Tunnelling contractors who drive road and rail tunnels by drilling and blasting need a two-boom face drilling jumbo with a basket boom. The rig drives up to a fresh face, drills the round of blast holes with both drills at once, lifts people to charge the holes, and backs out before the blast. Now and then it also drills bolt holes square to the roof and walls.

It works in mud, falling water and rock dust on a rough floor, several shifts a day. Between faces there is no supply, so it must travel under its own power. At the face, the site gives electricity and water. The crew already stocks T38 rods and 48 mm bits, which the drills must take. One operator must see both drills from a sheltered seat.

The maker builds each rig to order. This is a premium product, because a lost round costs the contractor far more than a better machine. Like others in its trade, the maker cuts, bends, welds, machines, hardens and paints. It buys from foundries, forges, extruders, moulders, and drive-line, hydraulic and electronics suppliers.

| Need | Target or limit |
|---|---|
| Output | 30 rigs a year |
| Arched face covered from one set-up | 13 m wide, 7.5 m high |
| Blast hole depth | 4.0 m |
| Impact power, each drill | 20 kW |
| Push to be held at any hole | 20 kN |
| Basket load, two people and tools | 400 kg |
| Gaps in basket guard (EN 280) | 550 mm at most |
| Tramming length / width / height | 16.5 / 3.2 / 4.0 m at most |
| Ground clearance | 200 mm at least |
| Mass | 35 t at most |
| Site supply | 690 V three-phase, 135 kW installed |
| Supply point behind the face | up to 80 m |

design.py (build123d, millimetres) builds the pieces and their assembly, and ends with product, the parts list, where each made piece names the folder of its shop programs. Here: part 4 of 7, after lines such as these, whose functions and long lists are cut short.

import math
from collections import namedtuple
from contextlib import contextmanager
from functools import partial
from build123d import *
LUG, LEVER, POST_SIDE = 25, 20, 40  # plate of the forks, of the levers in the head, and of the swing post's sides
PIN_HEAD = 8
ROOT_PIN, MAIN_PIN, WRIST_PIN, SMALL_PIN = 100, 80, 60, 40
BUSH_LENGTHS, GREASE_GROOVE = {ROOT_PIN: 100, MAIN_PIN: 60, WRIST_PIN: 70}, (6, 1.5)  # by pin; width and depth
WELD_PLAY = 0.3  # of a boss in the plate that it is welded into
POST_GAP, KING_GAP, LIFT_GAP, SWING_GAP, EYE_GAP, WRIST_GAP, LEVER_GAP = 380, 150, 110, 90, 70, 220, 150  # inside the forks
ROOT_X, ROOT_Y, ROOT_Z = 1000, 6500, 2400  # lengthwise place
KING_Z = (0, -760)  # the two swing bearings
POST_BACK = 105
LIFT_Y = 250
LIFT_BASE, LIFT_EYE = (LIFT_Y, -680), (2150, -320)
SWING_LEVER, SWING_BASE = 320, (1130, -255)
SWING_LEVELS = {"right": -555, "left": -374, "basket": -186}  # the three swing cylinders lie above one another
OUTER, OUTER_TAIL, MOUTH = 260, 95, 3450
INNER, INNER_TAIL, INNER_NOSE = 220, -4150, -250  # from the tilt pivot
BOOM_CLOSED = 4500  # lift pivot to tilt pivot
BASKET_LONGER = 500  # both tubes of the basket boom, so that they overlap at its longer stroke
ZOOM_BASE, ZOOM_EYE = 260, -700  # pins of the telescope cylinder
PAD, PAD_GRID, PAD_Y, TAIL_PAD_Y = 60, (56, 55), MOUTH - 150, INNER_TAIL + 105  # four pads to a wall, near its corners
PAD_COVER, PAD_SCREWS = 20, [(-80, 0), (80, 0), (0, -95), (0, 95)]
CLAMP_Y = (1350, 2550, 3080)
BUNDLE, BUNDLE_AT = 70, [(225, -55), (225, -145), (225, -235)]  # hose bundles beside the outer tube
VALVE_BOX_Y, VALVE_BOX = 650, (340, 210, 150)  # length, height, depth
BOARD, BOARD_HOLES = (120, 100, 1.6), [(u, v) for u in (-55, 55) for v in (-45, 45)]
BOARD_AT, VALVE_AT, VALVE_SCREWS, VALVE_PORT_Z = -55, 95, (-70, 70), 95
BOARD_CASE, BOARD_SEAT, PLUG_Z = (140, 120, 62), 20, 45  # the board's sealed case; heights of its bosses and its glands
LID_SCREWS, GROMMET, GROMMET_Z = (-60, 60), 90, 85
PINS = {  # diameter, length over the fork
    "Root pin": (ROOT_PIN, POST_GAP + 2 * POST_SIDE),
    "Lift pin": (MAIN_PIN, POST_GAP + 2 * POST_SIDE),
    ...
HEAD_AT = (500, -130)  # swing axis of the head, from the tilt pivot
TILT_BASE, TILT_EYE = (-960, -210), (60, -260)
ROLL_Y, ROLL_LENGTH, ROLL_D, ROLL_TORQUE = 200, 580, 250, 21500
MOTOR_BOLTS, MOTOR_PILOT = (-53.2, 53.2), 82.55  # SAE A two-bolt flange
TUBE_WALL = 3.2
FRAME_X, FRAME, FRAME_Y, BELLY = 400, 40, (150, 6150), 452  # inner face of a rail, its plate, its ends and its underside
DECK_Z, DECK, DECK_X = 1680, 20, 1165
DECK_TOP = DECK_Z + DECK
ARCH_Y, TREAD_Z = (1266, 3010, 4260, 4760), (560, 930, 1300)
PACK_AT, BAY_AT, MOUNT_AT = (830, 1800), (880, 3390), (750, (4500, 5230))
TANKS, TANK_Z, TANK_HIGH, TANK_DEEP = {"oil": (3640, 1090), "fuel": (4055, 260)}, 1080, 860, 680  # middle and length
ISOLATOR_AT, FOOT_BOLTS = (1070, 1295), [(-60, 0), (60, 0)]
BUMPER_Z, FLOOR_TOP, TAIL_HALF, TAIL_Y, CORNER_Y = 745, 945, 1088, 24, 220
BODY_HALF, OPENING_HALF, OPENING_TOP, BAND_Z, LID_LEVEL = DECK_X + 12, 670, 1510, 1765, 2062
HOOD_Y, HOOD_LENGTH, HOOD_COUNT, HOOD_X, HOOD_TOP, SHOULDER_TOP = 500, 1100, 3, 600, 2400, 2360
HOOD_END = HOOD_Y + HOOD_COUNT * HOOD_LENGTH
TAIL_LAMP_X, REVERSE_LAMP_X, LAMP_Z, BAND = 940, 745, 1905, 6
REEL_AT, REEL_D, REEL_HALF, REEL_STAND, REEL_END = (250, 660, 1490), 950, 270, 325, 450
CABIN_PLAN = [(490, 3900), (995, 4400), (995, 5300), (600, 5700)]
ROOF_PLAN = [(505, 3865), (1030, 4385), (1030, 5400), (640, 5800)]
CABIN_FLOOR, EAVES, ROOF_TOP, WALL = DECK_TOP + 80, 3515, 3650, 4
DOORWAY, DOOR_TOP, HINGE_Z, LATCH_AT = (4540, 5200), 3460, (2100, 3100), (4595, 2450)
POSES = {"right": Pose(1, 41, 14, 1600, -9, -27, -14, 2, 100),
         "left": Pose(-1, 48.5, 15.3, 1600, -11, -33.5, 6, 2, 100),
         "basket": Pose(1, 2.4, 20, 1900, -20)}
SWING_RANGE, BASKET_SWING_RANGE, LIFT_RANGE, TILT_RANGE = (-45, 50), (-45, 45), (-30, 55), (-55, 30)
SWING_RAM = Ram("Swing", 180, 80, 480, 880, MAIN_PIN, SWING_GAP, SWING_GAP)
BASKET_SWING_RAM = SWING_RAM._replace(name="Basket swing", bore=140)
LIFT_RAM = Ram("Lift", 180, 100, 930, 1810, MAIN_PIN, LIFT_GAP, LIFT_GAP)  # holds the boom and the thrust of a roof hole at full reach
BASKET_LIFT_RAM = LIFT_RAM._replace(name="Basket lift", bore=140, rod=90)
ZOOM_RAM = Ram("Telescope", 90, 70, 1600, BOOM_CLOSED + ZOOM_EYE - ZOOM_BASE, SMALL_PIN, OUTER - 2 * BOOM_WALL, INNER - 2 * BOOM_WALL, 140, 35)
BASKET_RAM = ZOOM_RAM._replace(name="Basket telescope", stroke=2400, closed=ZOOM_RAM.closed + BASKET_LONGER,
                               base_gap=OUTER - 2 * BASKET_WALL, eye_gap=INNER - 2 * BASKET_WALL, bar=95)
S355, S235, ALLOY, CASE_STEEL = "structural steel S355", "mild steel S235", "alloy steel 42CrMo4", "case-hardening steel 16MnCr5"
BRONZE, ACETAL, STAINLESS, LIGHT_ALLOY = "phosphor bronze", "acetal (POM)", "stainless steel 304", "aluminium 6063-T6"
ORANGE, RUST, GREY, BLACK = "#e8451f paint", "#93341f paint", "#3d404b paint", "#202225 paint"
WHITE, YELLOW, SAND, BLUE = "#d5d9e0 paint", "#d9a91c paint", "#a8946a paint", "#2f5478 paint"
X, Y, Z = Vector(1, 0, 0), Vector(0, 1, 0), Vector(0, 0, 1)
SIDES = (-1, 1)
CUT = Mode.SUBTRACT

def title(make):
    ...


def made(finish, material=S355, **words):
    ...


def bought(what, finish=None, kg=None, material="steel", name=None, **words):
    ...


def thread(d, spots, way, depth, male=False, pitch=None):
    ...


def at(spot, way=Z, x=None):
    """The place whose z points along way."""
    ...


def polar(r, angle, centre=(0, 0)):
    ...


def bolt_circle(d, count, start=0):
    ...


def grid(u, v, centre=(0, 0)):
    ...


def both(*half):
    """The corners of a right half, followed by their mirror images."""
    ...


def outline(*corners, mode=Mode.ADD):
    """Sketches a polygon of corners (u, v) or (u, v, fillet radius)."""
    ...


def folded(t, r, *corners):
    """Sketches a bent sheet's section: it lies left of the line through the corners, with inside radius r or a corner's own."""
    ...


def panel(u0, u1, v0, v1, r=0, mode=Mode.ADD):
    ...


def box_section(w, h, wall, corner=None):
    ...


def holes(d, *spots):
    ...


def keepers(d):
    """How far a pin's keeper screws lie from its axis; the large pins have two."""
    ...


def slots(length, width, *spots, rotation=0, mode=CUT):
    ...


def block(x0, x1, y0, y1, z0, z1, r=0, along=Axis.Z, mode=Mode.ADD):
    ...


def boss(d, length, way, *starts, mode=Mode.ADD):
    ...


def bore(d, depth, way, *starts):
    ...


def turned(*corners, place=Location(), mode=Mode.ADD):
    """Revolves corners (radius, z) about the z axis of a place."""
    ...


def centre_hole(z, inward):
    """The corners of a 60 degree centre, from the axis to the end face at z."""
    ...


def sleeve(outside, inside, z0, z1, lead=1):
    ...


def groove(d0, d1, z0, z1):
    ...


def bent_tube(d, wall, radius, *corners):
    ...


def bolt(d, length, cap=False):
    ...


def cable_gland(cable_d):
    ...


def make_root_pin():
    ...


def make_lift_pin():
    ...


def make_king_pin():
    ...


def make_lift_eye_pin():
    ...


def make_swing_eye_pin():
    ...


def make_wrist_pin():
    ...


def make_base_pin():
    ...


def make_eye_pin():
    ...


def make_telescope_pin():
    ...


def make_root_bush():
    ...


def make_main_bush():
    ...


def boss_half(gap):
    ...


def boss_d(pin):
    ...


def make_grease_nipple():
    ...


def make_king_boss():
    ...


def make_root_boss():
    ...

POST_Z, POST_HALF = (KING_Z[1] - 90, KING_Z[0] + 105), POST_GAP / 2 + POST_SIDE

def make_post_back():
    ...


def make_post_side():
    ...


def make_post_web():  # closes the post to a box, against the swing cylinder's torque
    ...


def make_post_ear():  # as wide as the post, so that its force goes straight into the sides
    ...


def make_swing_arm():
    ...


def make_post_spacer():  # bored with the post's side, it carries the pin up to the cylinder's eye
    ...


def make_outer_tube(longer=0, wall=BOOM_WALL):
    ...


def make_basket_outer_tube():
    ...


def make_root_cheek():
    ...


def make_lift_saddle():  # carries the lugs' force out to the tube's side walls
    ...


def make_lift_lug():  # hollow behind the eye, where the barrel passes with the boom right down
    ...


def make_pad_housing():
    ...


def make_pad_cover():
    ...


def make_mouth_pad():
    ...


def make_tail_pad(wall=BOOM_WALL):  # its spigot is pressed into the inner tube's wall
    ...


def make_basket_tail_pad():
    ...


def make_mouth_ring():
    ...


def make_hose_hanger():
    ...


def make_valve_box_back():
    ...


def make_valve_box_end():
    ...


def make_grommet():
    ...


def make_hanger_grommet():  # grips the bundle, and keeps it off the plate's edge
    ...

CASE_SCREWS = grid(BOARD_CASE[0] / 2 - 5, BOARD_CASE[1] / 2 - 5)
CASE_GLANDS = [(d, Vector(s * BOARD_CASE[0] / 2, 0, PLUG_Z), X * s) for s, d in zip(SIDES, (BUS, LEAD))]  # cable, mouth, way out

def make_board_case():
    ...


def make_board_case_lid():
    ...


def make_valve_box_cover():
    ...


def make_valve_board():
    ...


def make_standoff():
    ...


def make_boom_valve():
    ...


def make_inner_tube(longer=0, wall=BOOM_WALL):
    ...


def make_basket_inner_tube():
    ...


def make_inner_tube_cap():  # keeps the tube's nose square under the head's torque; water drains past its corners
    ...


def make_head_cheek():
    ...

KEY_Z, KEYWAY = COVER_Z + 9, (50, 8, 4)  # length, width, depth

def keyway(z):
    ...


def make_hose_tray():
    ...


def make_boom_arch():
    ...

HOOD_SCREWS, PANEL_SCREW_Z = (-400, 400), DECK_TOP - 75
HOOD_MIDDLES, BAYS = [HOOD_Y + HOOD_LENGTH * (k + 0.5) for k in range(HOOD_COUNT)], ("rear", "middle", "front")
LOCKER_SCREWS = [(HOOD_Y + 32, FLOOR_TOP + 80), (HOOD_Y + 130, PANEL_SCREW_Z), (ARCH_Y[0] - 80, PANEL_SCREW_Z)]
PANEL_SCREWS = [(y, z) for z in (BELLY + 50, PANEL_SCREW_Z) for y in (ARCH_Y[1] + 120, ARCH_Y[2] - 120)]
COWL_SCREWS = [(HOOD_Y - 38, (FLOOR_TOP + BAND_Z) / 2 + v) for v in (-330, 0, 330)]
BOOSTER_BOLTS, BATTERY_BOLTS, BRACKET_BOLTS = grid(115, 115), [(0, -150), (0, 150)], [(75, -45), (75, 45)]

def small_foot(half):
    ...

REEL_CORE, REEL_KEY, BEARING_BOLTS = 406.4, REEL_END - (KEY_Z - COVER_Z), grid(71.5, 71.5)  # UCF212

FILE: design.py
@made(ORANGE)
def make_reel_flange():
    with BuildPart() as part:
        with BuildSketch():
            Circle(REEL_D / 2)
            holes(70 + WELD_PLAY, (0, 0))
            holes(150, *bolt_circle(680, 8))
        extrude(amount=4, both=True)
    return part.part


@made(ORANGE)
def make_reel_core():
    with BuildPart() as part:
        with BuildSketch():
            Circle(REEL_CORE / 2)
            holes(REEL_CORE - 16, (0, 0))
        extrude(amount=REEL_HALF - 4, both=True)
        bore(60, REEL_CORE / 2, X, (0, 0, 0))  # the cable's way to the hollow stub
    return part.part


@made(ORANGE)
def make_reel_stub():
    root, end = REEL_HALF - 20, REEL_KEY + KEYWAY[0] / 2 + 4
    with BuildPart() as part:
        turned((0, root), (34, root), (35, root + 1), (35, REEL_HALF + 25), (30.01, REEL_HALF + 25), (30.01, REEL_END - 46), (29, REEL_END - 43), (12, REEL_END - 43), (12, end - 1), (11, end),
               *reversed(centre_hole(end, -1)))
        keyway(REEL_KEY)
    return part.part


@made(ORANGE)
def make_hollow_reel_stub():
    root, end = REEL_HALF - 20, REEL_END - 10
    with BuildPart() as part:
        turned((26, root), (34, root), (35, root + 1), (35, REEL_HALF + 25), (30.01, REEL_HALF + 25), (30.01, REEL_END - 46), (29, REEL_END - 43), (29, end - 1), (28, end), (24, end), (24, root + 2))
    return part.part


@bought("trailing cable 3 x 120 + 3 x 25 mm2, 690 V, 100 m, 148 A with four layers wound", "black rubber", 490, "rubber CR")
def make_cable_coil():
    turns, pitch = 11, 48
    with BuildPart() as part:
        ridges = [c for k in range(turns) for z in [pitch * (k - turns / 2)] for c in ((385, z), (403, z + 12), (403, z + pitch - 12))]
        turned((REEL_CORE / 2, -turns * pitch / 2), *ridges, (385, turns * pitch / 2), (REEL_CORE / 2, turns * pitch / 2))
    return part.part


@made(BLACK)
def make_reel_stand():
    foot = FLOOR_TOP - REEL_AT[2]
    with BuildPart() as part:
        with BuildSketch(Plane.YZ):
            outline((-150, foot), (240, foot), (110, 110, 30), (-110, 110, 30), (-113, 36), (36, 36, 35), (36, -36, 35), (-117, -36))
            holes(16, *BEARING_BOLTS)
        extrude(amount=LUG / 2, both=True)
    return part.part


@made(BLACK, S235)
def make_reel_bracket():
    foot = FLOOR_TOP - REEL_AT[2]
    with BuildPart() as part:
        with BuildSketch(Plane.XZ):
            folded(12, 20, (-12, 75), (-12, foot), (110, foot))
        extrude(amount=80, both=True)
        bore(83, 12, -X, (0, 0, 0))
        bore(12, 12, -X, *((0, u, 0) for u in MOTOR_BOLTS))
        bore(13.5, 12, Z, *((u, v, foot) for u, v in BRACKET_BOLTS))
    return part.part


@bought("flange bearing unit UCF212", BLUE, 3, "cast iron")
def make_reel_bearing():
    with BuildPart() as part:
        block(-87.5, 87.5, -87.5, 87.5, 0, 25, 16)
        boss(140, 48, Z, (0, 0, 0))
        turned((0, 0), (38.05, 0), (38.05, 17.9), (45.05, 17.9), (45.05, 38.1), (38.05, 38.1), (38.05, 48), (0, 48), mode=CUT)
        bore(19, 25, Z, *((u, v, 0) for u, v in BEARING_BOLTS))
    return part.part


@bought("flange bearing unit UCF212", "steel", 1.2)
def make_reel_bearing_ring():
    with BuildPart() as part:
        turned((30, 3), (38, 3), (38, 18), (45, 18), (45, 38), (38, 38), (38, 64), (30, 64))
    return part.part


SLIP_RING = "slip ring 690 V 200 A, three phases and earth, hub for a 58 mm hollow shaft"


@bought(SLIP_RING, GREY, 9, "aluminium")
def make_slip_ring_case():
    with BuildPart() as part:
        turned((0, -160), (80, -160, 12), (80, -70), (38, -70), (38, -16), (70, -16), (70, 0), (20.05, 0), (20.05, -39.9), (30.05, -39.9), (30.05, -70.1), (0, -70.1))
        bore(13.5, 16, -Z, *((u, 0, 0) for u in MOTOR_BOLTS))
        bore(26, 90, -Z, *((u, 0, -70) for u in MOTOR_BOLTS))
    return part.part


@bought(SLIP_RING, "brass", 1.8, "brass")
def make_slip_ring_rotor():
    with BuildPart() as part:
        turned((0, -70), (30, -70), (30, -40), (20, -40), (20, 1), (38, 1), (38, 38), (30, 38), (28.98, 37), (28.98, 8), (0, 8))
    return part.part


# ======== Tail cowl and hoods

COWL_LINE = [(BODY_HALF, HOOD_Y - 10), (BODY_HALF, CORNER_Y), (TAIL_HALF, TAIL_Y)]
LAMPS = {"Tail lamp": (TAIL_LAMP_X, 190, 120), "Reversing lamp": (REVERSE_LAMP_X, 80, 80)}  # place, width, height


@made(GREY, S235)
def make_tail_corner():
    middle = (FLOOR_TOP + BAND_Z) / 2
    with BuildPart() as part:
        with BuildSketch():
            folded(WALL, 6, *COWL_LINE, (OPENING_HALF, TAIL_Y))
        extrude(amount=BAND_Z - middle, both=True)
        bore(11, WALL, X, *((BODY_HALF, y, z - middle) for y, z in COWL_SCREWS))
    return part.part


@made(GREY, S235)
def make_lamp_band():
    with BuildPart() as part:
        with BuildSketch(Plane.XY.offset(BAND_Z)):
            folded(BAND, 6, *both(*COWL_LINE))
        extrude(amount=LID_LEVEL - BAND_Z)
        for x, wide, high in LAMPS.values():
            bore(30, BAND, -Y, *((s * x, TAIL_Y, LAMP_Z) for s in SIDES))
            bore(6, BAND, -Y, *((u, TAIL_Y, v) for u, v in grid(x, high / 2 + 14, (0, LAMP_Z))))
    return part.part


@made(GREY, S235)
def make_name_board():
    with BuildPart() as part:
        with BuildSketch(Plane.XZ):
            panel(-OPENING_HALF - 20, OPENING_HALF + 20, OPENING_TOP, BAND_Z - 15, 12)
            holes(20, *((s * (OPENING_HALF - 60), OPENING_TOP + 125) for s in SIDES))
        extrude(amount=8)
    return part.part


@made(BLACK, S235)
def make_rubbing_strip():
    with BuildPart() as part:
        with BuildSketch(Plane.XZ):
            Rectangle(2 * TAIL_HALF - 10, 30)
        extrude(amount=12)
    return part.part


@made(GREY, S235)
def make_cowl_top():
    with BuildPart() as part:
        with BuildSketch():
            outline(*both(COWL_LINE[0], *((x, y, 7) for x, y in COWL_LINE[1:])))
        extrude(amount=-WALL)
    return part.part


SHOULDER_R = 260


@made(GREY, S235)
def make_shoulder():
    with BuildPart() as part:
        with BuildSketch(Plane.YZ):
            folded(WALL, SHOULDER_R, (TAIL_Y + 6, LID_LEVEL), (TAIL_Y + 90, SHOULDER_TOP - WALL), (HOOD_Y - 10, SHOULDER_TOP - WALL))
        extrude(amount=(TAIL_HALF - HOOD_X) / 2, both=True)
    return part.part


@made(GREY, S235)
def make_shoulder_cheek():
    with BuildPart() as part:
        with BuildSketch(Plane.YZ):
            outline((TAIL_Y + 6, LID_LEVEL), (TAIL_Y + 90, SHOULDER_TOP - WALL, SHOULDER_R + 1), (HOOD_Y - 10, SHOULDER_TOP - WALL), (HOOD_Y - 10, LID_LEVEL))
        extrude(amount=WALL / 2, both=True)
    return part.part


FAIRLEAD = (200, 1130)
ROLLER, GUIDE_BAR, ROLLER_AT = (70, 110), (20, 240), (68, 92)  # diameter and length of each; the upright and the level pair from the window's middle
WINDOW_Z = FAIRLEAD[1] + 35

@made(ORANGE)
def make_cable_guide():
    x, z, half = FAIRLEAD[0], WINDOW_Z, ROLLER[1] / 2 + 0.5
    wide, high = (v + ROLLER[0] / 2 + 3 for v in ROLLER_AT)
    with BuildPart() as part:
        with BuildSketch(Plane.XZ):
            outline((x - 130, FLOOR_TOP + 2), (570, FLOOR_TOP + 2), (570, FLOOR_TOP + 105, 15), (x + 130, FLOOR_TOP + 105, 15), (x + 130, 1440, 30), (x + 50, OPENING_TOP + 40),
                    (x - 50, OPENING_TOP + 40), (x - 130, 1440, 30))
            panel(x - wide, x + wide, z - half, z + half, 3, CUT)  # the window's edges keep the rollers on their bars
            panel(x - half, x + half, z - high, z + high, 3, CUT)
        extrude(amount=-12)
    return part.part


@made("stainless steel", STAINLESS)
def make_guide_bar():
    with BuildPart() as part:
        Cylinder(GUIDE_BAR[0] / 2, GUIDE_BAR[1])
    return part.part


@made("white plastic", ACETAL)
def make_guide_roller():
    with BuildPart() as part:
        sleeve(ROLLER[0], GUIDE_BAR[0] + 0.5, -ROLLER[1] / 2, ROLLER[1] / 2)
    return part.part


def lamp(wide, high):
    with BuildPart() as part:
        block(-wide / 2 - 8, wide / 2 + 8, -high / 2 - 24, high / 2 + 24, 0, 8, 12)
        block(-wide / 2, wide / 2, -high / 2, high / 2, 0, 34, 7, None)
        bore(6.6, 8, Z, *((0, s * (high / 2 + 14), 0) for s in SIDES))
    return part.part


bought("LED tail and stop lamp, red, 24 V 6 W", "#ff2a1c plastic", 0.5, "PC", "Tail lamp")(partial(lamp, *LAMPS["Tail lamp"][1:]))
bought("LED reversing lamp, 24 V 6 W", "white plastic", 0.25, "PC", "Reversing lamp")(partial(lamp, *LAMPS["Reversing lamp"][1:]))


@bought("emergency stop button, 2 NC, M20 body, 60 mm head", "red plastic", 0.1, "PA6", threads=thread(20, [(0, 0, 0)], -Z, 25, True))
def make_stop_button():
    with BuildPart() as part:
        turned((0, -25), (10, -25), (10, 0), (24, 0), (24, 10), (14, 10), (14, 22), (30, 22), (30, 38, 10), (0, 38))
    return part.part


HOOD_LINE = [(BODY_HALF, 2000), (BODY_HALF - 47, HOOD_TOP - 3, 130), (HOOD_X + 3, HOOD_TOP - 3)]  # inside of a hood
LID_SCREW_X, HOOD_SCREW_X = HOOD_X - 92, HOOD_X - 40
SERVICE_HALF, SERVICE_Z, HATCH_HALF, HATCH_Y = 420, (1730, 2220), (320, 280), 200  # the openings in a hood and in a vented lid
DOOR_LAP, DOOR_PLAY, DOOR_SHEET = 15, 0.3, 3
SERVICE_HINGE_Z, KNUCKLE_AT, TURN_LATCH_AT, SERVICE_SWING = 1855, (17, 18), 26, 105  # the hinge's axis from the panel and the door's edge; the latch's from that edge


@made(GREY)
def make_hood_rib():
    with BuildPart() as part:
        with BuildSketch(Plane.XZ):
            outline((DECK_X - 110, FLOOR_TOP), (DECK_X, FLOOR_TOP), (DECK_X, 1985), (BODY_HALF, 1985), *HOOD_LINE, (HOOD_X + 3, LID_LEVEL), (HOOD_X - 130, LID_LEVEL), (HOOD_X - 130, 1990),
                    (DECK_X - 110, 1990, 200))
        extrude(amount=4, both=True)
    return part.part


@made(GREY)
def make_hood_wall():
    with BuildPart() as part:
        with BuildSketch(Plane.XZ):
            outline(*both((BODY_HALF, DECK_TOP), *HOOD_LINE, (HOOD_X + 3, LID_LEVEL)))
            panel(-700, 700, DECK_TOP + 40, DECK_TOP + 240, 40, CUT)
        extrude(amount=-8)
    return part.part


@made(GREY)
def make_hood_rail():
    with BuildPart() as part:
        with BuildSketch():
            panel(HOOD_X - 120, HOOD_X, HOOD_Y, HOOD_END)
            holes(10, *((x, y + v) for x in (LID_SCREW_X, HOOD_SCREW_X) for y in HOOD_MIDDLES for v in HOOD_SCREWS))
            holes(110, (-ON_LID["Silencer"][0], HOOD_MIDDLES[1]))
        extrude(amount=6, both=True)
    return part.part


@made(GREY, S235)
def make_hood():
    (x, knee), (x1, z1, _), (low, top) = *HOOD_LINE[:2], SERVICE_Z
    lean = (x1 - x) / (z1 - knee)
    edge = x + lean * (top - knee)
    with BuildPart() as part:
        with BuildSketch(Plane.XZ):
            folded(3, 4, (HOOD_X - 62, LID_LEVEL), (HOOD_X + 3, LID_LEVEL), *reversed(HOOD_LINE), (BODY_HALF, DECK_TOP - 48))
        extrude(amount=HOOD_LENGTH / 2 - 3, both=True)
        with BuildSketch(Plane.XZ):
            outline((x - 60, low), (x + 60, low), (edge + 60, top - 60 * lean), (edge - 60, top + 60 * lean))
        extrude(amount=SERVICE_HALF, both=True, mode=CUT)
        bore(11, 3, X, *((BODY_HALF, v, DECK_TOP - 25) for v in HOOD_SCREWS))
        bore(11, 3, Z, *((HOOD_SCREW_X, v, LID_LEVEL) for v in HOOD_SCREWS))
    return part.part


@made(GREY, S235)
def make_service_door():
    (x, knee), (x1, z1, _), top = *HOOD_LINE[:2], SERVICE_Z[1] + DOOR_LAP
    skin = x + 3 + DOOR_PLAY
    with BuildPart() as part:
        with BuildSketch(Plane.XZ):
            folded(DOOR_SHEET, 4, (skin + (x1 - x) * (top - knee) / (z1 - knee), top), (skin, knee), (skin, SERVICE_Z[0] - DOOR_LAP))
        extrude(amount=SERVICE_HALF + DOOR_LAP, both=True)
        with BuildSketch(Plane.YZ.offset(skin)):
            slots(320, 20, *((s * 190, DECK_TOP + 60 + 45 * k) for s in SIDES for k in range(5)), mode=Mode.ADD)
        extrude(amount=DOOR_SHEET, mode=CUT)
    return part.part


SERVICE_HINGE, TURN_LATCH = f"weld-on friction hinge 24 x 240, with a stop at {SERVICE_SWING} degrees", "weld-on turn latch with detent"


@bought(SERVICE_HINGE, GREY, 1.2)
def make_service_hinge_fork():
    with BuildPart() as part:
        with BuildSketch():
            outline((0, 0), polar(26, SERVICE_SWING - 90), (-8, 22), (-8, 45), (-KNUCKLE_AT[0], 45), (-KNUCKLE_AT[0], 2))
        extrude(amount=120, both=True)
        boss(24, 240, Z, (0, 0, -120))
        groove(12, 24.4, -80, 80)
    return part.part


@bought(SERVICE_HINGE, GREY, 0.9)
def make_service_hinge_leaf():
    with BuildPart() as part:
        boss(24, 159.8, Z, (0, 0, -79.9))
        block(DOOR_PLAY + DOOR_SHEET - KNUCKLE_AT[0], 0, -65, 0, -79.9, 79.9)
        bore(12.06, 160, Z, (0, 0, -80))
    return part.part


@bought(TURN_LATCH, GREY, 0.047)
def make_latch_base():
    seat = DOOR_PLAY + DOOR_SHEET
    with BuildPart() as part:
        turned((0, 0), (20, 0), (20, seat), (6, seat), (6, seat + 6.2), (10, seat + 6.2), (10, seat + 10), (0, seat + 10))
    return part.part


@bought(TURN_LATCH, "zinc steel", 0.12)
def make_latch_wing():
    seat = DOOR_PLAY + DOOR_SHEET + 0.1
    with BuildPart() as part:
        block(-30, 55, -14, 14, seat, seat + 6, 10)
        block(16, 50, -3, 3, seat, seat + 28, 2)
        bore(12.06, 6, Z, (0, 0, seat))
    return part.part


@made(ORANGE, S235)
def make_locker_panel():
    with BuildPart() as part:
        with BuildSketch(Plane.YZ):
            panel(HOOD_Y + 3, ARCH_Y[0] + 6, FLOOR_TOP - DECK, DECK_TOP - 53, 15)
            holes(11, *LOCKER_SCREWS)
            slots(130, 32, ((HOOD_Y + ARCH_Y[0]) / 2, 1450))
        extrude(amount=1.5, both=True)
    return part.part


@made(ORANGE, S235)
def make_tank_panel():
    with BuildPart() as part:
        with BuildSketch(Plane.YZ):
            panel(ARCH_Y[1] - 6, ARCH_Y[2] + 6, BELLY + 20, DECK_TOP - 53, 15)
            holes(11, *PANEL_SCREWS)
            slots(200, 70, *((y, 1550) for y, _ in TANKS.values()))
        extrude(amount=1.5, both=True)
    return part.part


ON_LID = {"Silencer": (-470, 0), "Air cleaner": (-200, 0), "Header tank": (265, 0)}
ON_LID_SCREWS, ENGINE_LID = (-290, 290), 10


def lid_sheet():
    RectangleRounded(2 * HOOD_X - 132, HOOD_LENGTH - 6, 10)
    holes(11, *grid(LID_SCREW_X, HOOD_SCREWS[1]))


@made(GREY, S235)
def make_vented_lid():
    with BuildPart() as part:
        with BuildSketch():
            lid_sheet()
            panel(-HATCH_HALF[0], HATCH_HALF[0], HATCH_Y - HATCH_HALF[1], HATCH_Y + HATCH_HALF[1], 20, CUT)
        extrude(amount=6)
    return part.part


@made(GREY, S235)
def make_lid_hatch():  # over the fan belt, and over the gearbox
    with BuildPart() as part:
        with BuildSketch():
            RectangleRounded(*(2 * (half + DOOR_LAP) for half in HATCH_HALF), 20)
            slots(250, 24, *((s * 145, 45 * k) for s in SIDES for k in range(-5, 6)))
        extrude(amount=DOOR_SHEET)
    return part.part


@made(GREY, S235)
def make_engine_lid():
    with BuildPart() as part:
        with BuildSketch():
            lid_sheet()
            holes(10, *((x, y + v) for x, y in ON_LID.values() for v in ON_LID_SCREWS))
            holes(90, *ON_LID.values())
        extrude(amount=ENGINE_LID)
    return part.part


def lid_foot():
    block(-40, 40, ON_LID_SCREWS[0] - 20, ON_LID_SCREWS[1] + 20, 0, 10, 10)
    bore(11, 10, Z, *((0, v, 0) for v in ON_LID_SCREWS))


@bought("exhaust silencer with catalyst", "blackened steel", 18)
def make_silencer():
    with BuildPart() as part:
        lid_foot()
        block(-30, 30, -200, 200, 10, 130)
        turned((0, -250), (95, -250, 25), (95, 250, 25), (0, 250), place=at((0, 0, 190), Y))
        boss(80, 90, Z, (0, -170, 260))
        bore(74, 60, -Z, (0, -170, 350))
    return part.part


@bought("dry air cleaner, 290 mm steel housing", "#55585e paint", 9)
def make_air_cleaner():
    with BuildPart() as part:
        lid_foot()
        block(-35, 35, -180, 180, 10, 110)
        turned((0, -260), (60, -260), (70, -240), (150, -225, 25), (150, -150), (140, -150), (140, 250, 20), (0, 250), place=at((0, 0, 225), Y))
    return part.part


@bought("coolant header tank 40 l with level switch", SAND, 14)
def make_header_tank():
    with BuildPart() as part:
        lid_foot()
        block(-230, 230, -250, 250, 5, 245, 20, None)
        boss(70, 35, Z, (0, 0, 240))
    return part.part


HOOD_GRAB = [(HOOD_X + 30, 0, HOOD_TOP - 100), (HOOD_X + 30, 0, 2555), (1000, 0, 2555), (1000, 0, HOOD_TOP - 100)]
DOOR_GRAB = [(0, 0, 2000), (100, 0, 2000), (100, 0, 3000), (0, 0, 3000)]
GRAB_TUBE, GRAB_BEND = 26.9, 55
GRAB_POST_X, GRAB_BAR_Z = 900, 2460


@made(BLACK, S235)
def make_hood_grab_rail():
    with BuildPart() as part:
        bent_tube(GRAB_TUBE, TUBE_WALL, GRAB_BEND, *HOOD_GRAB)
    return part.part


@made(BLACK, S235)
def make_grab_rail_post():
    with BuildPart() as part:
        with BuildSketch(Plane.XY.offset(HOOD_GRAB[0][2])):
            Circle(GRAB_TUBE / 2)
            holes(GRAB_TUBE - 2 * TUBE_WALL, (0, 0))
        extrude(amount=HOOD_GRAB[1][2] - HOOD_GRAB[0][2] - GRAB_TUBE / 2)
    return part.part


@made(BLACK, S235)
def make_grab_rail_bar():
    with BuildPart() as part:
        with BuildSketch(Plane.XZ):
            panel(HOOD_GRAB[0][0] - 12, HOOD_GRAB[-1][0] + 12, GRAB_BAR_Z - 14, GRAB_BAR_Z + 14, 5)
        extrude(amount=6)
    return part.part


@made(YELLOW, S235)
def make_door_grab_rail():
    with BuildPart() as part:
        bent_tube(GRAB_TUBE, TUBE_WALL, GRAB_BEND, *DOOR_GRAB)
    return part.part


@made(YELLOW, S235)
def make_grab_rail_foot():
    with BuildPart() as part:
        with BuildSketch():
            Circle(30)
        extrude(amount=-6)
    return part.part


# ======== Cabin

CABIN_HALF = CABIN_PLAN[1][0]
WINDOWS = {"rear": (-445, 445, 2925, 2925, 3475), "corner": (-305, 115, 2925, 3020, 3475), "door": (-240, 240, 2620, 2620, 3380),
           "front": (-545, 545, 2300, 2300, 3460), "quarter": (-225, 225, 2300, 2300, 3460)}  # left, right, sill at each, top
COOLER_Z, COOLER_BOLTS = 2560, grid(380, 200)
SEAT_Y, CONSOLE_Y, SEAT_BOLTS, CONSOLE_BOLTS = 4850, 5420, grid(300, 170), grid(330, 90)
PEDAL_AT, WASHER_AT, DOOR_HEADER = (90, 5240), (-520, 5480), EAVES - DOOR_TOP + 20
CABIN_POST_Y, HEADER_Z = (CABIN_PLAN[1][1] + 50, CABIN_PLAN[2][1] - 50), (CABIN_FLOOR, EAVES - DOOR_HEADER)
BEACON_AT, HORN_AT = (285, 3350), (285, 3180)
FASCIA_Z = (EAVES + 12 + ROOF_TOP - 6) / 2


def facet(a, b):
    """The place at the foot of the upright face from a to b, going anticlockwise: x along it, y up, z outward."""
    along = (Vector(b) - Vector(a)).normalized()
    return at((Vector(a) + Vector(b)) / 2, along.cross(Z), along)


def facets(plan):
    ring = both(*plan)
    return dict(zip(("rear", "right corner", "right", "right quarter", "front", "left quarter", "left", "left corner"), map(facet, ring[-1:] + ring, ring)))


WALLS, FASCIAS = facets(CABIN_PLAN), facets(ROOF_PLAN)
ROOF_LAMPS = [("right corner", 120), ("left corner", -120), ("right", 420), ("left", -420), *(("front", u) for u in (-480, -180, 180, 480))]


def window(name, grow=0, mode=Mode.ADD):
    left, right, low_left, low_right, top = WINDOWS[name]
    outline(*((u, v, 15 + grow / 2) for u, v in ((left - grow, low_left - grow), (right + grow, low_right - grow), (right + grow, top + grow), (left - grow, top + grow))), mode=mode)


def cut_windows(*walls):
    for wall in walls:
        with BuildSketch(Plane(WALLS[wall] * FLIP_Z[-1 if "left" in wall else 1])) as opening:
            window(wall.split()[-1])
        extrude(opening.sketch, 2 * WALL, both=True, mode=CUT)


@made(BLACK)
def make_cabin_floor():
    with BuildPart() as part:
        with BuildSketch():
            outline(*both(*CABIN_PLAN))
            offset(amount=12)
            holes(22, *((s * MOUNT_AT[0], y) for s in SIDES for y in MOUNT_AT[1]))
            holes(12, *((u, SEAT_Y + v) for u, v in SEAT_BOLTS), *((u, CONSOLE_Y + v) for u, v in CONSOLE_BOLTS))
            holes(12, *((x + u, y + v) for x, y in (PEDAL_AT, WASHER_AT) for u, v in FOOT_BOLTS))
            holes(90, (0, CONSOLE_Y))
        extrude(amount=-DECK)
    return part.part


@made(WHITE, S235)
def make_cabin_rear_wall():
    with BuildPart() as part:
        with BuildSketch(Plane.XY.offset(CABIN_FLOOR)):
            folded(WALL, 8, *reversed(both((CABIN_HALF, DOORWAY[0]), CABIN_PLAN[1], CABIN_PLAN[0])))
        extrude(amount=EAVES - CABIN_FLOOR)
        extrude(header_sketch(*HEADER_Z), amount=CABIN_HALF + 1, both=True, mode=CUT)
        cut_windows("rear", "right corner", "left corner")
        bore(11, WALL, Y, *((u, CABIN_PLAN[0][1], COOLER_Z + v) for u, v in COOLER_BOLTS))
        bore(160, WALL, Y, *((x, CABIN_PLAN[0][1], COOLER_Z) for x in (-220, 0, 220)))
        with Locations(WALLS["left corner"]), Locations(*((-u, z) for u, z in (BEACON_AT, HORN_AT))):
            Hole(5.5, 2 * WALL)
    return part.part


@made(WHITE, S235)
def make_cabin_front_wall():
    with BuildPart() as part:
        with BuildSketch(Plane.XY.offset(CABIN_FLOOR)):
            folded(WALL, 8, *both((CABIN_HALF, DOORWAY[1]), CABIN_PLAN[2], CABIN_PLAN[3]))
        extrude(amount=EAVES - CABIN_FLOOR)
        extrude(header_sketch(*HEADER_Z), amount=CABIN_HALF + 1, both=True, mode=CUT)
        cut_windows("front", "right quarter", "left quarter")
    return part.part


@made(WHITE)
def make_cabin_post():
    with BuildPart() as part:
        with BuildSketch():
            box_section(80, 80, 6)
        extrude(amount=EAVES - CABIN_FLOOR)
        bore(9, 80, Y, (0, -40, 60))  # vent
    return part.part


def header_sketch(*levels):
    with BuildSketch(Plane.YZ) as sketch:
        for z in levels:
            panel(*CABIN_POST_Y, z, z + DOOR_HEADER)
    return sketch.sketch


@made(WHITE, S235)
def make_door_header():  # from post to post above and below a door, let into the walls
    with BuildPart() as part:
        extrude(header_sketch(0), amount=WALL / 2, both=True)
    return part.part


def roof_sheet(thick, *ways):
    with BuildPart() as part:
        with BuildSketch():
            outline(*both(*ROOF_PLAN))
            offset(amount=8)
            if ways:
                holes(110, *ways)
        extrude(amount=thick)
    return part.part


ROOF_WAY, HAND_HOLES = (830, 4450), [(820, 5260), (330, 5600)]  # to the lamps' plugs


@made(GREY)
def make_roof_plate():
    return roof_sheet(12, (0, CABIN_PLAN[0][1] + 110), *((s * x, y) for s in SIDES for x, y in (ROOF_WAY, *HAND_HOLES)))


@made(GREY)
def make_roof_top():
    return roof_sheet(6)


def fascia(line, fittings):
    with BuildPart() as part:
        with BuildSketch(Plane.XY.offset(EAVES + 12)):
            folded(10, 15, *line)
        extrude(amount=ROOF_TOP - 6 - EAVES - 12)
        for face, u in fittings:
            with Locations(FASCIAS[face] * Pos(u, FASCIA_Z)):
                Hole(5, 20)
    return part.part


@made(WHITE, S235)
def make_rear_fascia():
    return fascia(both((ROOF_PLAN[1][0], SEAT_Y), ROOF_PLAN[1], ROOF_PLAN[0])[::-1], [*ROOF_LAMPS[:2], ("rear", 0)])


@made(WHITE, S235)
def make_front_fascia():
    return fascia(both((ROOF_PLAN[1][0], SEAT_Y), ROOF_PLAN[2], ROOF_PLAN[3]), [*ROOF_LAMPS[2:], ("front", 0)])


def gasket(name):
    with BuildPart() as part:
        with BuildSketch():
            window(name, 34)
            window(name, 0, CUT)
        extrude(amount=1.5, both=True)
    return part.part


@made("black rubber", "rubber EPDM")
def make_rear_gasket():
    return gasket("rear")


@made("black rubber", "rubber EPDM")
def make_corner_gasket():
    return gasket("corner")


@made("black rubber", "rubber EPDM")
def make_door_gasket():
    return gasket("door")


@made("black rubber", "rubber EPDM")
def make_front_gasket():
    return gasket("front")


@made("black rubber", "rubber EPDM")
def make_quarter_gasket():
    return gasket("quarter")


def make_pane(name):
    with BuildPart() as part:
        with BuildSketch():
            window(name, 22)
        extrude(amount=4, both=True)
    return part.part


for pane in WINDOWS:
    bought(f"laminated safety glass 8 mm, cut to size for the {pane} window", "clear", material="glass", name=f"{pane.capitalize()} pane")(partial(make_pane, pane))

DOOR_SEAL, DOOR_X, HINGE_AT = 4, CABIN_HALF + 3.4, (CABIN_HALF + 20, DOORWAY[1] + 30)  # the shut door squeezes its seal by 15%
DOOR_MIDDLE, LOCK_SCREWS = sum(DOORWAY) / 2, (-85, 85)


def door_outline():
    panel(DOORWAY[0] - 15, DOORWAY[1] + 12, CABIN_FLOOR + DOOR_HEADER - 20, DOOR_TOP, 25)


@made("black rubber", "rubber EPDM")
def make_door_seal():
    with BuildPart() as part:
        with BuildSketch(Plane.YZ):
            door_outline()
            panel(*DOORWAY, CABIN_FLOOR + DOOR_HEADER, EAVES - DOOR_HEADER, 10, CUT)
        extrude(amount=DOOR_SEAL / 2, both=True)
    return part.part


@made(WHITE, S235)
def make_door():
    with BuildPart() as part:
        with BuildSketch(Plane.YZ):
            door_outline()
            with Locations((DOOR_MIDDLE, 0)):
                window("door", mode=CUT)
            slots(150, 32, (LATCH_AT[0] + 25, LATCH_AT[1]))
            holes(6.6, *((LATCH_AT[0], LATCH_AT[1] + v) for v in LOCK_SCREWS))
        extrude(amount=WALL / 2, both=True)
    return part.part


DOOR_HINGE, DOOR_LOCK = "weld-on friction hinge 24 x 120, 180 degrees", "quarter-turn door latch with detent and lever handles"


@bought(DOOR_HINGE, WHITE, 0.6)
def make_hinge_fork():
    with BuildPart() as part:
        boss(12, 120, Z, (0, 0, -60))
        for s in SIDES:
            boss(24, 30, Z * s, (0, 0, s * 30))
            block(CABIN_HALF - HINGE_AT[0], 0, 0, 20, s * 30, s * 60)
        block(CABIN_HALF - HINGE_AT[0], 0, 19, 55, -60, 60)
    return part.part


@bought(DOOR_HINGE, WHITE, 0.4)
def make_hinge_leaf():
    with BuildPart() as part:
        boss(24, 59.8, Z, (0, 0, -29.9))
        block(DOOR_X + WALL - HINGE_AT[0], 0, -65, 0, -29.9, 29.9)
        bore(12.06, 60, Z, (0, 0, -30))
    return part.part


@bought(DOOR_LOCK, "black plastic", 0.3, "zinc")
def make_door_lock():
    with BuildPart() as part:
        block(-58, 110, -100, 100, 0, 8, 14)
        bore(16.1, 8, Z, (0, 0, 0))
        bore(6.6, 8, Z, *((0, v, 0) for v in LOCK_SCREWS))
    return part.part


@bought(DOOR_LOCK, "chrome", 0.3, "zinc")
def make_door_handle():
    inside = CABIN_HALF - DOOR_X - 2 * WALL - 0.2
    with BuildPart() as part:
        turned((0, inside - 6), (12, inside - 6), (12, -0.1), (8, -0.1), (8, 8.1), (14, 8.1), (14, 50), (0, 50))
        block(0, 125, -11, 11, 34, 48, 5, Axis.X)
        block(-70, 60, -11, 11, inside - 6, inside)
    return part.part


@bought("rubber cabin mount 120 x 60, M20 both ends", "black rubber", 1.6, "rubber NR", threads=thread(20, [(0, 0, 0)], Z, 27) + thread(20, [(0, 0, 60)], -Z, 27))
def make_cabin_mount():
    with BuildPart() as part:
        turned((10, 0), (60, 0), (60, 6), (52, 30), (60, 54), (60, 60), (10, 60), (10, 33), (0, 33), (0, 27), (10, 27))
    return part.part


@bought("cabin air conditioner 24 V 600 W", "#303238 paint", 45, threads=thread(10, [(u, v, 0) for u, v in COOLER_BOLTS], Z, 22))
def make_air_conditioner():
    with BuildPart() as part:
        block(-470, 470, -260, 260, 0, 240, 20)
        turned((50, 215), (170, 215), (170, 240), (50, 240), place=Pos(235, 60, 0), mode=CUT)
        for k in range(8):
            block(-420, -60, 52 * k - 200, 52 * k - 172, 228, 240, mode=CUT)
        bore(10, 22, Z, *((u, v, 0) for u, v in COOLER_BOLTS))
    return part.part


@bought("suspension seat with belt and armrests", "#23252b plastic", 45)
def make_seat():
    with BuildPart() as part:
        block(-325, 325, -195, 195, 0, 12, 20)
        block(-150, 150, -150, 150, 12, 520, 40)
        block(-250, 250, -230, 270, 500, 620, 45, None)
        with BuildSketch(Plane.XZ.offset(160)):
            outline(*both((240, 560), (240, 1000, 200), (135, 1470, 60)))
        extrude(amount=110)
        for s in SIDES:
            block(s * 215, s * 275, -200, 150, 790, 845, 20, None)
        bore(13.5, 12, Z, *((u, v, 0) for u, v in SEAT_BOLTS))
    return part.part


@bought("operator console 24 V: CAN master, display, four joysticks, steering wheel, gear selector, key switch, fuses and emergency stop", GREY, 60)
def make_console():
    with BuildPart() as part:
        block(-355, 355, -115, 115, 0, 12, 20)
        block(-170, 170, -100, 100, 12, 800, 30)
        block(-300, 300, -150, 150, 780, 900, 30, None)
        block(-150, 150, 90, 130, 880, 1080, 10, Axis.Y)
        boss(34, 130, Z, *((x, -70, 890) for x in (-250, -180, 180, 250)))
        turned((0, 0), (20, 0), (20, 70), (130, 80, 8), (130, 105, 8), (0, 90), place=at((0, -60, 880), Z - Y * 0.4))
        bore(13.5, 12, Z, *((u, v, 0) for u, v in CONSOLE_BOLTS))
    return part.part


STUD = thread(10, [(0, 0, 0)], -Z, 14, True)


def stud():
    turned((0, -14), (5, -14), (5, 0), (18, 0), (18, 45), (0, 45))


@bought("LED work lamp 24 V 50 W on a hollow M10 stud", "#2b2d33 paint", 1.2, "aluminium", threads=STUD)
def make_work_lamp():
    with BuildPart() as part:
        stud()
        block(-62, 62, -80, 40, 40, 135, 22, None)
        block(-45, 45, -63, 23, 130, 135, 12, mode=CUT)
    return part.part


@bought("amber beacon 24 V 10 W on a hollow M10 stud", "#e8701a plastic", 0.6, "PC", threads=STUD)
def make_beacon():
    with BuildPart() as part:
        stud()
        turned((0, -45), (55, -45), (55, 15), (48, 75, 30), (0, 75), place=at((0, 0, 90), Y))
    return part.part


@bought("horn 24 V 50 W on a hollow M10 stud", "black plastic", 0.5, threads=STUD)
def make_horn():
    with BuildPart() as part:
        stud()
        turned((0, 40), (50, 40, 10), (50, 75), (30, 85), (48, 130), (42, 130), (0, 95))
    return part.part


@bought("wiper 24 V 30 W with arm and blade, on a hollow M10 stud", "black plastic", 1.6, threads=STUD)
def make_wiper():
    with BuildPart() as part:
        stud()
        block(-65, 65, -55, 50, 20, 85, 20, None)
        boss(14, 535, Vector(1, -1, -0.1).normalized(), (0, 0, 40))
        block(368, 384, -420, -110, -18, 10)
    return part.part


@bought("windscreen wiper 24 V 60 W with arm, 700 mm blade and washer jet, on a hollow M10 stud", "black plastic", 2.2, threads=STUD)
def make_front_wiper():
    glass = CABIN_PLAN[3][1] + 11 - ROOF_PLAN[3][1]
    elbow, blade = Vector(0, -120, 40), Vector(420, -560, glass + 20)
    with BuildPart() as part:
        stud()
        block(-65, 65, -55, 50, 20, 85, 20, None)
        block(-12, 12, elbow.Y - 12, 0, elbow.Z - 12, elbow.Z + 12)
        boss(14, (blade - elbow).length, (blade - elbow).normalized(), elbow)
        block(blade.X - 8, blade.X + 8, blade.Y - 350, blade.Y + 350, glass, glass + 30)
    return part.part


@bought("screen washer tank 4 l with pump 24 V 40 W", "white plastic", 0.9, "HDPE")
def make_washer_tank():
    with BuildPart() as part:
        small_foot(90)
        block(-40, 40, -90, 90, 12, 300, 15)
        boss(45, 20, Z, (0, -50, 300))
    return part.part


@bought("brake and accelerator pedals with two-channel sensors, 24 V", "black plastic", 2.5)
def make_pedal_unit():
    with BuildPart() as part:
        small_foot(60)
        block(-40, 40, -60, 60, 12, 90, 8)
        for s in SIDES:
            with BuildSketch(Plane.YZ.offset(s * 15)):
                outline((-190, 30), (-190, 45), (-30, 100), (-30, 70))
            extrude(amount=s * 85)
    return part.part


# ======== Putting it together: each copy is placed, joined and entered in the order of assembly as it goes on

PLACES, BODIES, LINKS = {}, {"carrier": []}, {}
JOINS, JOINTS, LOOPS, COUPLES, DRIVES, TOOLS, CABLES, CARRIES = [], [], [], [], [], [], [], []
BENCHES = [[]]  # the steps of the whole, and of the groups that are being built aside
FLIP_Z = {1: Location(), -1: Rot(0, 180, 0)}  # a flat plate turned over for the left side
FLIP_Y = {1: Location(), -1: Rot(0, 0, 180)}


def numbers(vector):
    return [round(v, 6) for v in vector]


class Link:
    """A body, and the frame in which its pieces are placed."""

    def __init__(self, name, frame=Location()):
        self.name, self.frame = name, frame
        BODIES.setdefault(name, [])
        LINKS.setdefault(name, self)

    def __mul__(self, place):
        return Link(self.name, self.frame * place)

    def spot(self, *point):
        return (self.frame * Pos(Vector(*point))).position

    def way(self, direction):
        return (self.spot(direction) - self.spot()).normalized()

    def place(self, piece, place=Location(), **joins):
        PLACES.setdefault(title(piece), []).append(self.frame * place)
        copy = f"{title(piece)}-{len(PLACES[title(piece)])}"
        BODIES[self.name].append(copy)
        for kind, others in joins.items():
            JOINS.extend([copy, other, kind] for other in ([others] if isinstance(others, str) else others))
        return copy

    def step(self, names, way=Z, travel=600):
        """way: where they come from, a list of moves from their place outward, or how they are laid in place."""
        if isinstance(way, str):
            how = {"in_place": way}
        elif isinstance(way, list):
            how = {"path": [numbers(self.spot(move) - self.spot()) for move in way]}
        else:
            how = {"from": numbers(self.way(way)), "travel": travel}
        BENCHES[-1].append({"put": names, **(how if any("put" in s for s in BENCHES[-1]) else {})})
        return names

    def put(self, piece, place=Location(), way=Z, travel=600, **joins):
        return self.step([self.place(piece, place, **joins)], way, travel)[0]

    def pair(self, piece, x, y=0, z=0, way=None, travel=600, **joins):
        return [self.put(piece, Pos(s * x, y, z), way or X * s, travel, **joins) for s in SIDES]

    def screw(self, piece, way, spots, travel=90, then=()):
        return self.step([self.place(piece, at(spot, way)) for spot in spots], [way * travel, *then] if then else way, travel)

    def screw_each(self, piece, way, spots, travel=60, then=()):
        for spot in spots:
            self.put(piece, at(spot, way), [way * travel, *then] if then else way, travel)

    def pin(self, piece, middle, way, keeper=-Y, further=0, then=()):
        d, grip = PINS[title(piece)]
        head = Vector(middle) + way * grip / 2
        self.put(piece, at(head, way, keeper), [way * (grip + 5 + further), *then] if then else way, grip + 10)
        self.screw(bolt(10, 22), way, [head + way * PIN_HEAD + keeper * r for r in keepers(d)], 30 + further, then)

    def bushes(self, seat, piece, gap, middle, way, further=0, then=()):
        (kind, _, number), pin = seat.rpartition("-"), {POST_GAP: ROOT_PIN, KING_GAP: MAIN_PIN, WRIST_GAP: WRIST_PIN}[gap]
        Link(self.name, PLACES[kind][int(number) - 1]).screw(make_grease_nipple, X, [X * boss_d(pin) / 2], 20)
        for s in SIDES:
            out, travel = way * s, BUSH_LENGTHS[pin] + 5 + further
            self.put(piece, at(Vector(middle) + out * boss_half(gap), out, Z if way.X else X), [out * travel, *then] if then else out, travel, press=seat)

    @contextmanager
    def group(self, name, way=Z, travel=1500):
        BENCHES.append([])
        yield
        steps = BENCHES.pop()
        BENCHES[-1].append({"group": name, "steps": steps})
        self.step(["@" + name], way, travel)

    def joint(self, name, kind, origin, axis, now, span, words):
        span = {"range": [round(v - now, 3) for v in span]} if span else {}
        JOINTS.append({"name": name, "type": kind, "on": self.name, "moves": name, "at": numbers(self.spot(origin)), "axis": numbers(self.way(axis)), **span, **words})

    def hinge(self, name, origin, axis, angle=0, span=None, **words):
        self.joint(name, "hinge", origin, axis, angle, span, words)
        return Link(name, self.frame * Location(Vector(origin), axis, angle))

    def slide(self, name, origin, axis, out=0, span=None, **words):
        self.joint(name, "slide", origin, axis, out, span, words)
        return Link(name, self.frame * Pos(Vector(origin) + axis * out))

    def through(self, x, y, z, way=None):
        return [self.name, numbers(self.spot(x, y, z)), *([numbers(self.way(Vector(way)))] if way else [])]


def drive(link, by, rated, speed, brake=True):
    """Holding and relief valves give way at 1.2 times the working pressure."""
    DRIVES.append({"joint": link.name, "by": by, "rated": round(rated), "peak": round(1.2 * rated), "speed": speed, "brake": brake})


def gear_unit(follower, driver, ratio, *between):
    COUPLES.append({"follows": follower.name, "drive": driver.name, "ratio": round(ratio, 4), "between": list(between), "unit": True})


def push(ram):
    return ram.bar / 10 * math.pi * ram.bore**2 / 4


def ram_halves(ram, barrel, rod):
    return [barrel.place(f"{ram.name} cylinder barrel"), rod.place(f"{ram.name} cylinder rod")]


def pinned_ram(ram, moved, on, base, to, eye, axis, speed):
    """A cylinder from a pin on one link to a pin on another; its valve lies toward axis x its length."""
    start, end, pin = on.spot(base), to.spot(eye), on.way(axis)
    along = (end - start).normalized()
    barrel = on.hinge(f"{moved.name} barrel", base, axis)
    barrel.frame = Plane(start, pin, pin.cross(along)).location
    rod = barrel.slide(f"{moved.name} rod", (0, 0, 0), Y, (end - start).length - ram.closed, (0, ram.stroke))
    LOOPS.append({"between": [rod.name, to.name], "at": numbers(end), "axis": numbers(pin)})
    halves = ram_halves(ram, barrel, rod)
    drive(moved, halves, push(ram) * abs((end - moved.spot()).cross(along).dot(pin)) / 1000, speed)
    return halves


def cable(d, *points, finish="black rubber"):
    CABLES.append({"d": d, "finish": finish, "through": list(points)})


def root_x(name):
    return 0 if name == "basket" else POSES[name].side * ROOT_X


def swing_base(name):
    return -SWING_BASE[0] if name == "right" else SWING_BASE[0], SWING_BASE[1], SWING_LEVELS[name]


def build_post(name, root, pose):
    post = root.hinge(f"{name} swing", (0, 0, 0), -Z * pose.side, pose.swing, BASKET_SWING_RANGE if name == "basket" else SWING_RANGE)
    base, eye = swing_base(name), (0, -SWING_LEVER, SWING_LEVELS[name])
    toward = math.copysign(1, base[0])
    past_arms = {z: SWING_GAP + 2 * LUG + 70 if abs(z - eye[2]) < 250 else 0 for z in KING_Z}  # bush and pin pass through the swing arms where these lie near their boss
    root.step(pinned_ram(BASKET_SWING_RAM if name == "basket" else SWING_RAM, post, root, base, post, eye, Z * toward, 8), -X * toward, 2600)
    root.pin(make_swing_eye_pin, base, Z)
    with root.group(f"{name} post", Y):
        back = post.put(make_post_back, Pos(0, POST_BACK + LUG / 2, 0))
        sides = post.pair(make_post_side, (POST_GAP + POST_SIDE) / 2, weld=back)
        for s, side in zip(SIDES, sides):
            post.put(make_post_spacer, at((0, *LIFT_BASE), X * s), Y, weld=side)
        post.put(make_post_web, Pos(0, LIFT_Y - 45, 0), Y, weld=sides)
        seats = []
        for z in KING_Z:
            ears = [post.put(make_post_ear, Pos(0, 0, z + s * 42), -Y, weld=back) for s in SIDES]
            seats.append(post.put(make_king_boss, Pos(0, 0, z) * FLIP_Y[-pose.side], Z if z == KING_Z[0] else -Z, weld=ears))
        for s in SIDES:
            post.put(make_swing_arm, Pos(0, 0, eye[2] + s * (SWING_GAP + LUG) / 2), -Y, weld=back)
        for z, seat in zip(KING_Z, seats):
            post.bushes(seat, make_main_bush, KING_GAP, (0, 0, z), Z, past_arms[z], [X * 600])
    root.pin(make_king_pin, (0, 0, KING_Z[0]), Z)  # both hang on their flanges
    root.pin(make_king_pin, (0, 0, KING_Z[1]), Z, further=past_arms[KING_Z[1]], then=[post.way(X * -pose.side) * (POST_HALF + 90), Y * 2500])
    post.pin(make_swing_eye_pin, eye, Z)
    return post


def hanger_places(side):
    """The hose hangers along a boom, by the joint that moves them."""
    foot = OUTER / 2
    return {"lift": [Pos(0, y, 0) * FLIP_Y[side] for y in CLAMP_Y],
            "telescope": [Pos(side * (WRIST_GAP / 2 + LUG - foot), -870, -90) * FLIP_Y[side]],
            "head tilt": [at((side * 110, 150, HEAD_AT[1] - WRIST_GAP / 2 - LUG + foot), -X * side, -Z)],
            "head swing": [at((side * 80, ROLL_Y - LUG - 5, foot - 100), -X * side, -Z)]}


def fit_hanger(link, place, way, onto):
    hanger, face = link.put(make_hose_hanger, place, way, weld=onto), link * place
    face.step([face.place(make_hanger_grommet, at((x, 0, z), Y), snap=hanger) for x, z in BUNDLE_AT], -Y, 20)


def valve_box_place(side):
    return at((side * OUTER / 2, VALVE_BOX_Y, 0), X * side)


def build_valve_box(box, ends):
    for s, end in zip(SIDES, ends):
        box.put(make_grommet, at((s * (VALVE_BOX[0] / 2 - 6), 0, GROMMET_Z), X), X * s, 40, snap=end)
    case = box * Pos(BOARD_AT, 0, 12)
    with case.group(f"{box.name} controller", Z, 300):
        case.put(make_board_case)
        for d, mouth, way in CASE_GLANDS:
            case.screw(cable_gland(d), way, [mouth])
        case.screw(make_standoff, Z, [(u, v, BOARD_SEAT) for u, v in BOARD_HOLES])
        case.put(make_valve_board, Pos(0, 0, BOARD_SEAT + 10))
        case.screw(bolt(3, 6, True), Z, [(u, v, BOARD_SEAT + 10 + BOARD[2]) for u, v in BOARD_HOLES])
        case.put(make_board_case_lid, Pos(0, 0, BOARD_CASE[2]))
        case.screw(bolt(3, 10, True), Z, [(u, v, BOARD_CASE[2] + 4) for u, v in CASE_SCREWS])
    case.screw(bolt(6, 14), Z, [(0, v, 4) for v in VALVE_SCREWS])
    box.put(make_boom_valve, Pos(VALVE_AT, 0, 12))
    box.screw(bolt(8, 20), Z, [(VALVE_AT, v, 22) for v in VALVE_SCREWS])
    box.put(make_valve_box_cover)
    box.screw(bolt(6, 14), Z, [(s * (VALVE_BOX[0] / 2 - 6), v, VALVE_BOX[2] + 3) for s in SIDES for v in LID_SCREWS])

def build_telescope(name, post, pose):
    side = pose.side
    ram, lift, hose_side, longer, pad, *tubes = ((BASKET_RAM, BASKET_LIFT_RAM, -1, BASKET_LONGER, make_basket_tail_pad, make_basket_outer_tube, make_basket_inner_tube)
                                                 if name == "basket" else (ZOOM_RAM, LIFT_RAM, side, 0, make_tail_pad, make_outer_tube, make_inner_tube))
    outer = post.hinge(f"{name} lift", (0, LIFT_Y, 0), X, pose.lift, LIFT_RANGE)
    inner = outer.slide(f"{name} telescope", (0, BOOM_CLOSED + longer, 0), Y, pose.zoom, (0, ram.stroke))
    box = outer * valve_box_place(side)
    walls = [Rot(0, angle, 0) for angle in range(0, 360, 90)]
    with outer.group(f"{name} boom", Y):
        tube = outer.put(tubes[0])
        cheeks = outer.pair(make_root_cheek, (OUTER + LUG) / 2, weld=tube)
        seat = outer.put(make_root_boss, at((0, 0, 0), X, Z - Y * 0.6), X, weld=cheeks)
        outer.pair(make_lift_lug, (LIFT_GAP + LUG) / 2, way=-Z, weld=outer.put(make_lift_saddle, Pos(0, LIFT_EYE[0], -OUTER / 2), -Z, weld=tube))
        for wall in walls:
            (outer * wall).put(make_pad_housing, Pos(0, PAD_Y + longer, OUTER / 2), weld=tube)
        outer.put(make_mouth_ring, Pos(0, MOUTH + longer, 0), Y, weld=tube)
        back = box.put(make_valve_box_back, weld=tube)
        ends = box.pair(make_valve_box_end, VALVE_BOX[0] / 2 - 6, way=Z, weld=back)
        if name == "basket":
            tray = outer.put(make_hose_tray, Pos(0, CLAMP_Y[2], 0), -X, weld=tube)
            outer.put(make_boom_arch, Pos(0, CLAMP_Y[1] - 300, 0), weld=[tube, tray])
        else:
            for place in hanger_places(side)["lift"]:
                fit_hanger(outer, place, X * side, tube)
        outer.bushes(seat, make_root_bush, POST_GAP, (0, 0, 0), X)
        with inner.group(f"{name} inner boom", Y, 3600):
            tube = inner.put(tubes[1])
            if name != "basket":
                inner.put(make_inner_tube_cap, Pos(0, INNER_NOSE - 10, 0), Y, weld=tube)
            cheeks = inner.pair(make_head_cheek, (WRIST_GAP + LUG) / 2, weld=tube)
            fit_hanger(inner, *hanger_places(hose_side)["telescope"], X * hose_side, cheeks[hose_side > 0])
            for wall in walls:
                face = inner * wall * Pos(0, TAIL_PAD_Y - longer, INNER / 2)
                face.step([face.place(pad, Pos(u, v), press=tube) for u, v in grid(*PAD_GRID)])
            halves = inner.step(ram_halves(ram, outer * Pos(0, ZOOM_BASE, 0), inner * Pos(0, ZOOM_EYE - ram.closed, 0)), -Y, 3700)
            inner.pin(make_base_pin, (0, ZOOM_EYE, 0), -X * side)
        outer.pin(make_telescope_pin, (0, ZOOM_BASE, 0), X * side)
        for wall in walls:
            face = outer * wall * Pos(0, PAD_Y + longer, 0)
            face.step([face.place(make_mouth_pad, Pos(u, v, INNER / 2)) for u, v in grid(*PAD_GRID)])
            face.put(make_pad_cover, Pos(0, 0, OUTER / 2 + 20))
            face.screw(bolt(16, 35), Z, [(u, v, OUTER / 2 + 20 + PAD_COVER) for u, v in PAD_SCREWS])
        build_valve_box(box, ends)
    drive(inner, halves, push(ram), 200)
    post.pin(make_root_pin, (0, LIFT_Y, 0), -X * side)
    post.step(pinned_ram(lift, outer, post, (0, *LIFT_BASE), outer, (0, *LIFT_EYE), -X, 6), -Z, 450)
    post.pin(make_lift_pin, (0, *LIFT_BASE), -X * side)
    outer.pin(make_lift_eye_pin, (0, *LIFT_EYE), X * side)
    return inner


def pin_tilt(ram, inner, link, side):
    inner.pin(make_wrist_pin, (0, 0, 0), -X * side)
    inner.step(pinned_ram(ram, link, inner, (0, *TILT_BASE), link, (0, *TILT_EYE), -X, 10), -Z)
    inner.pin(make_wrist_pin, (0, *TILT_BASE), -X * side)
    link.pin(make_eye_pin, (0, *TILT_EYE), -X * side)
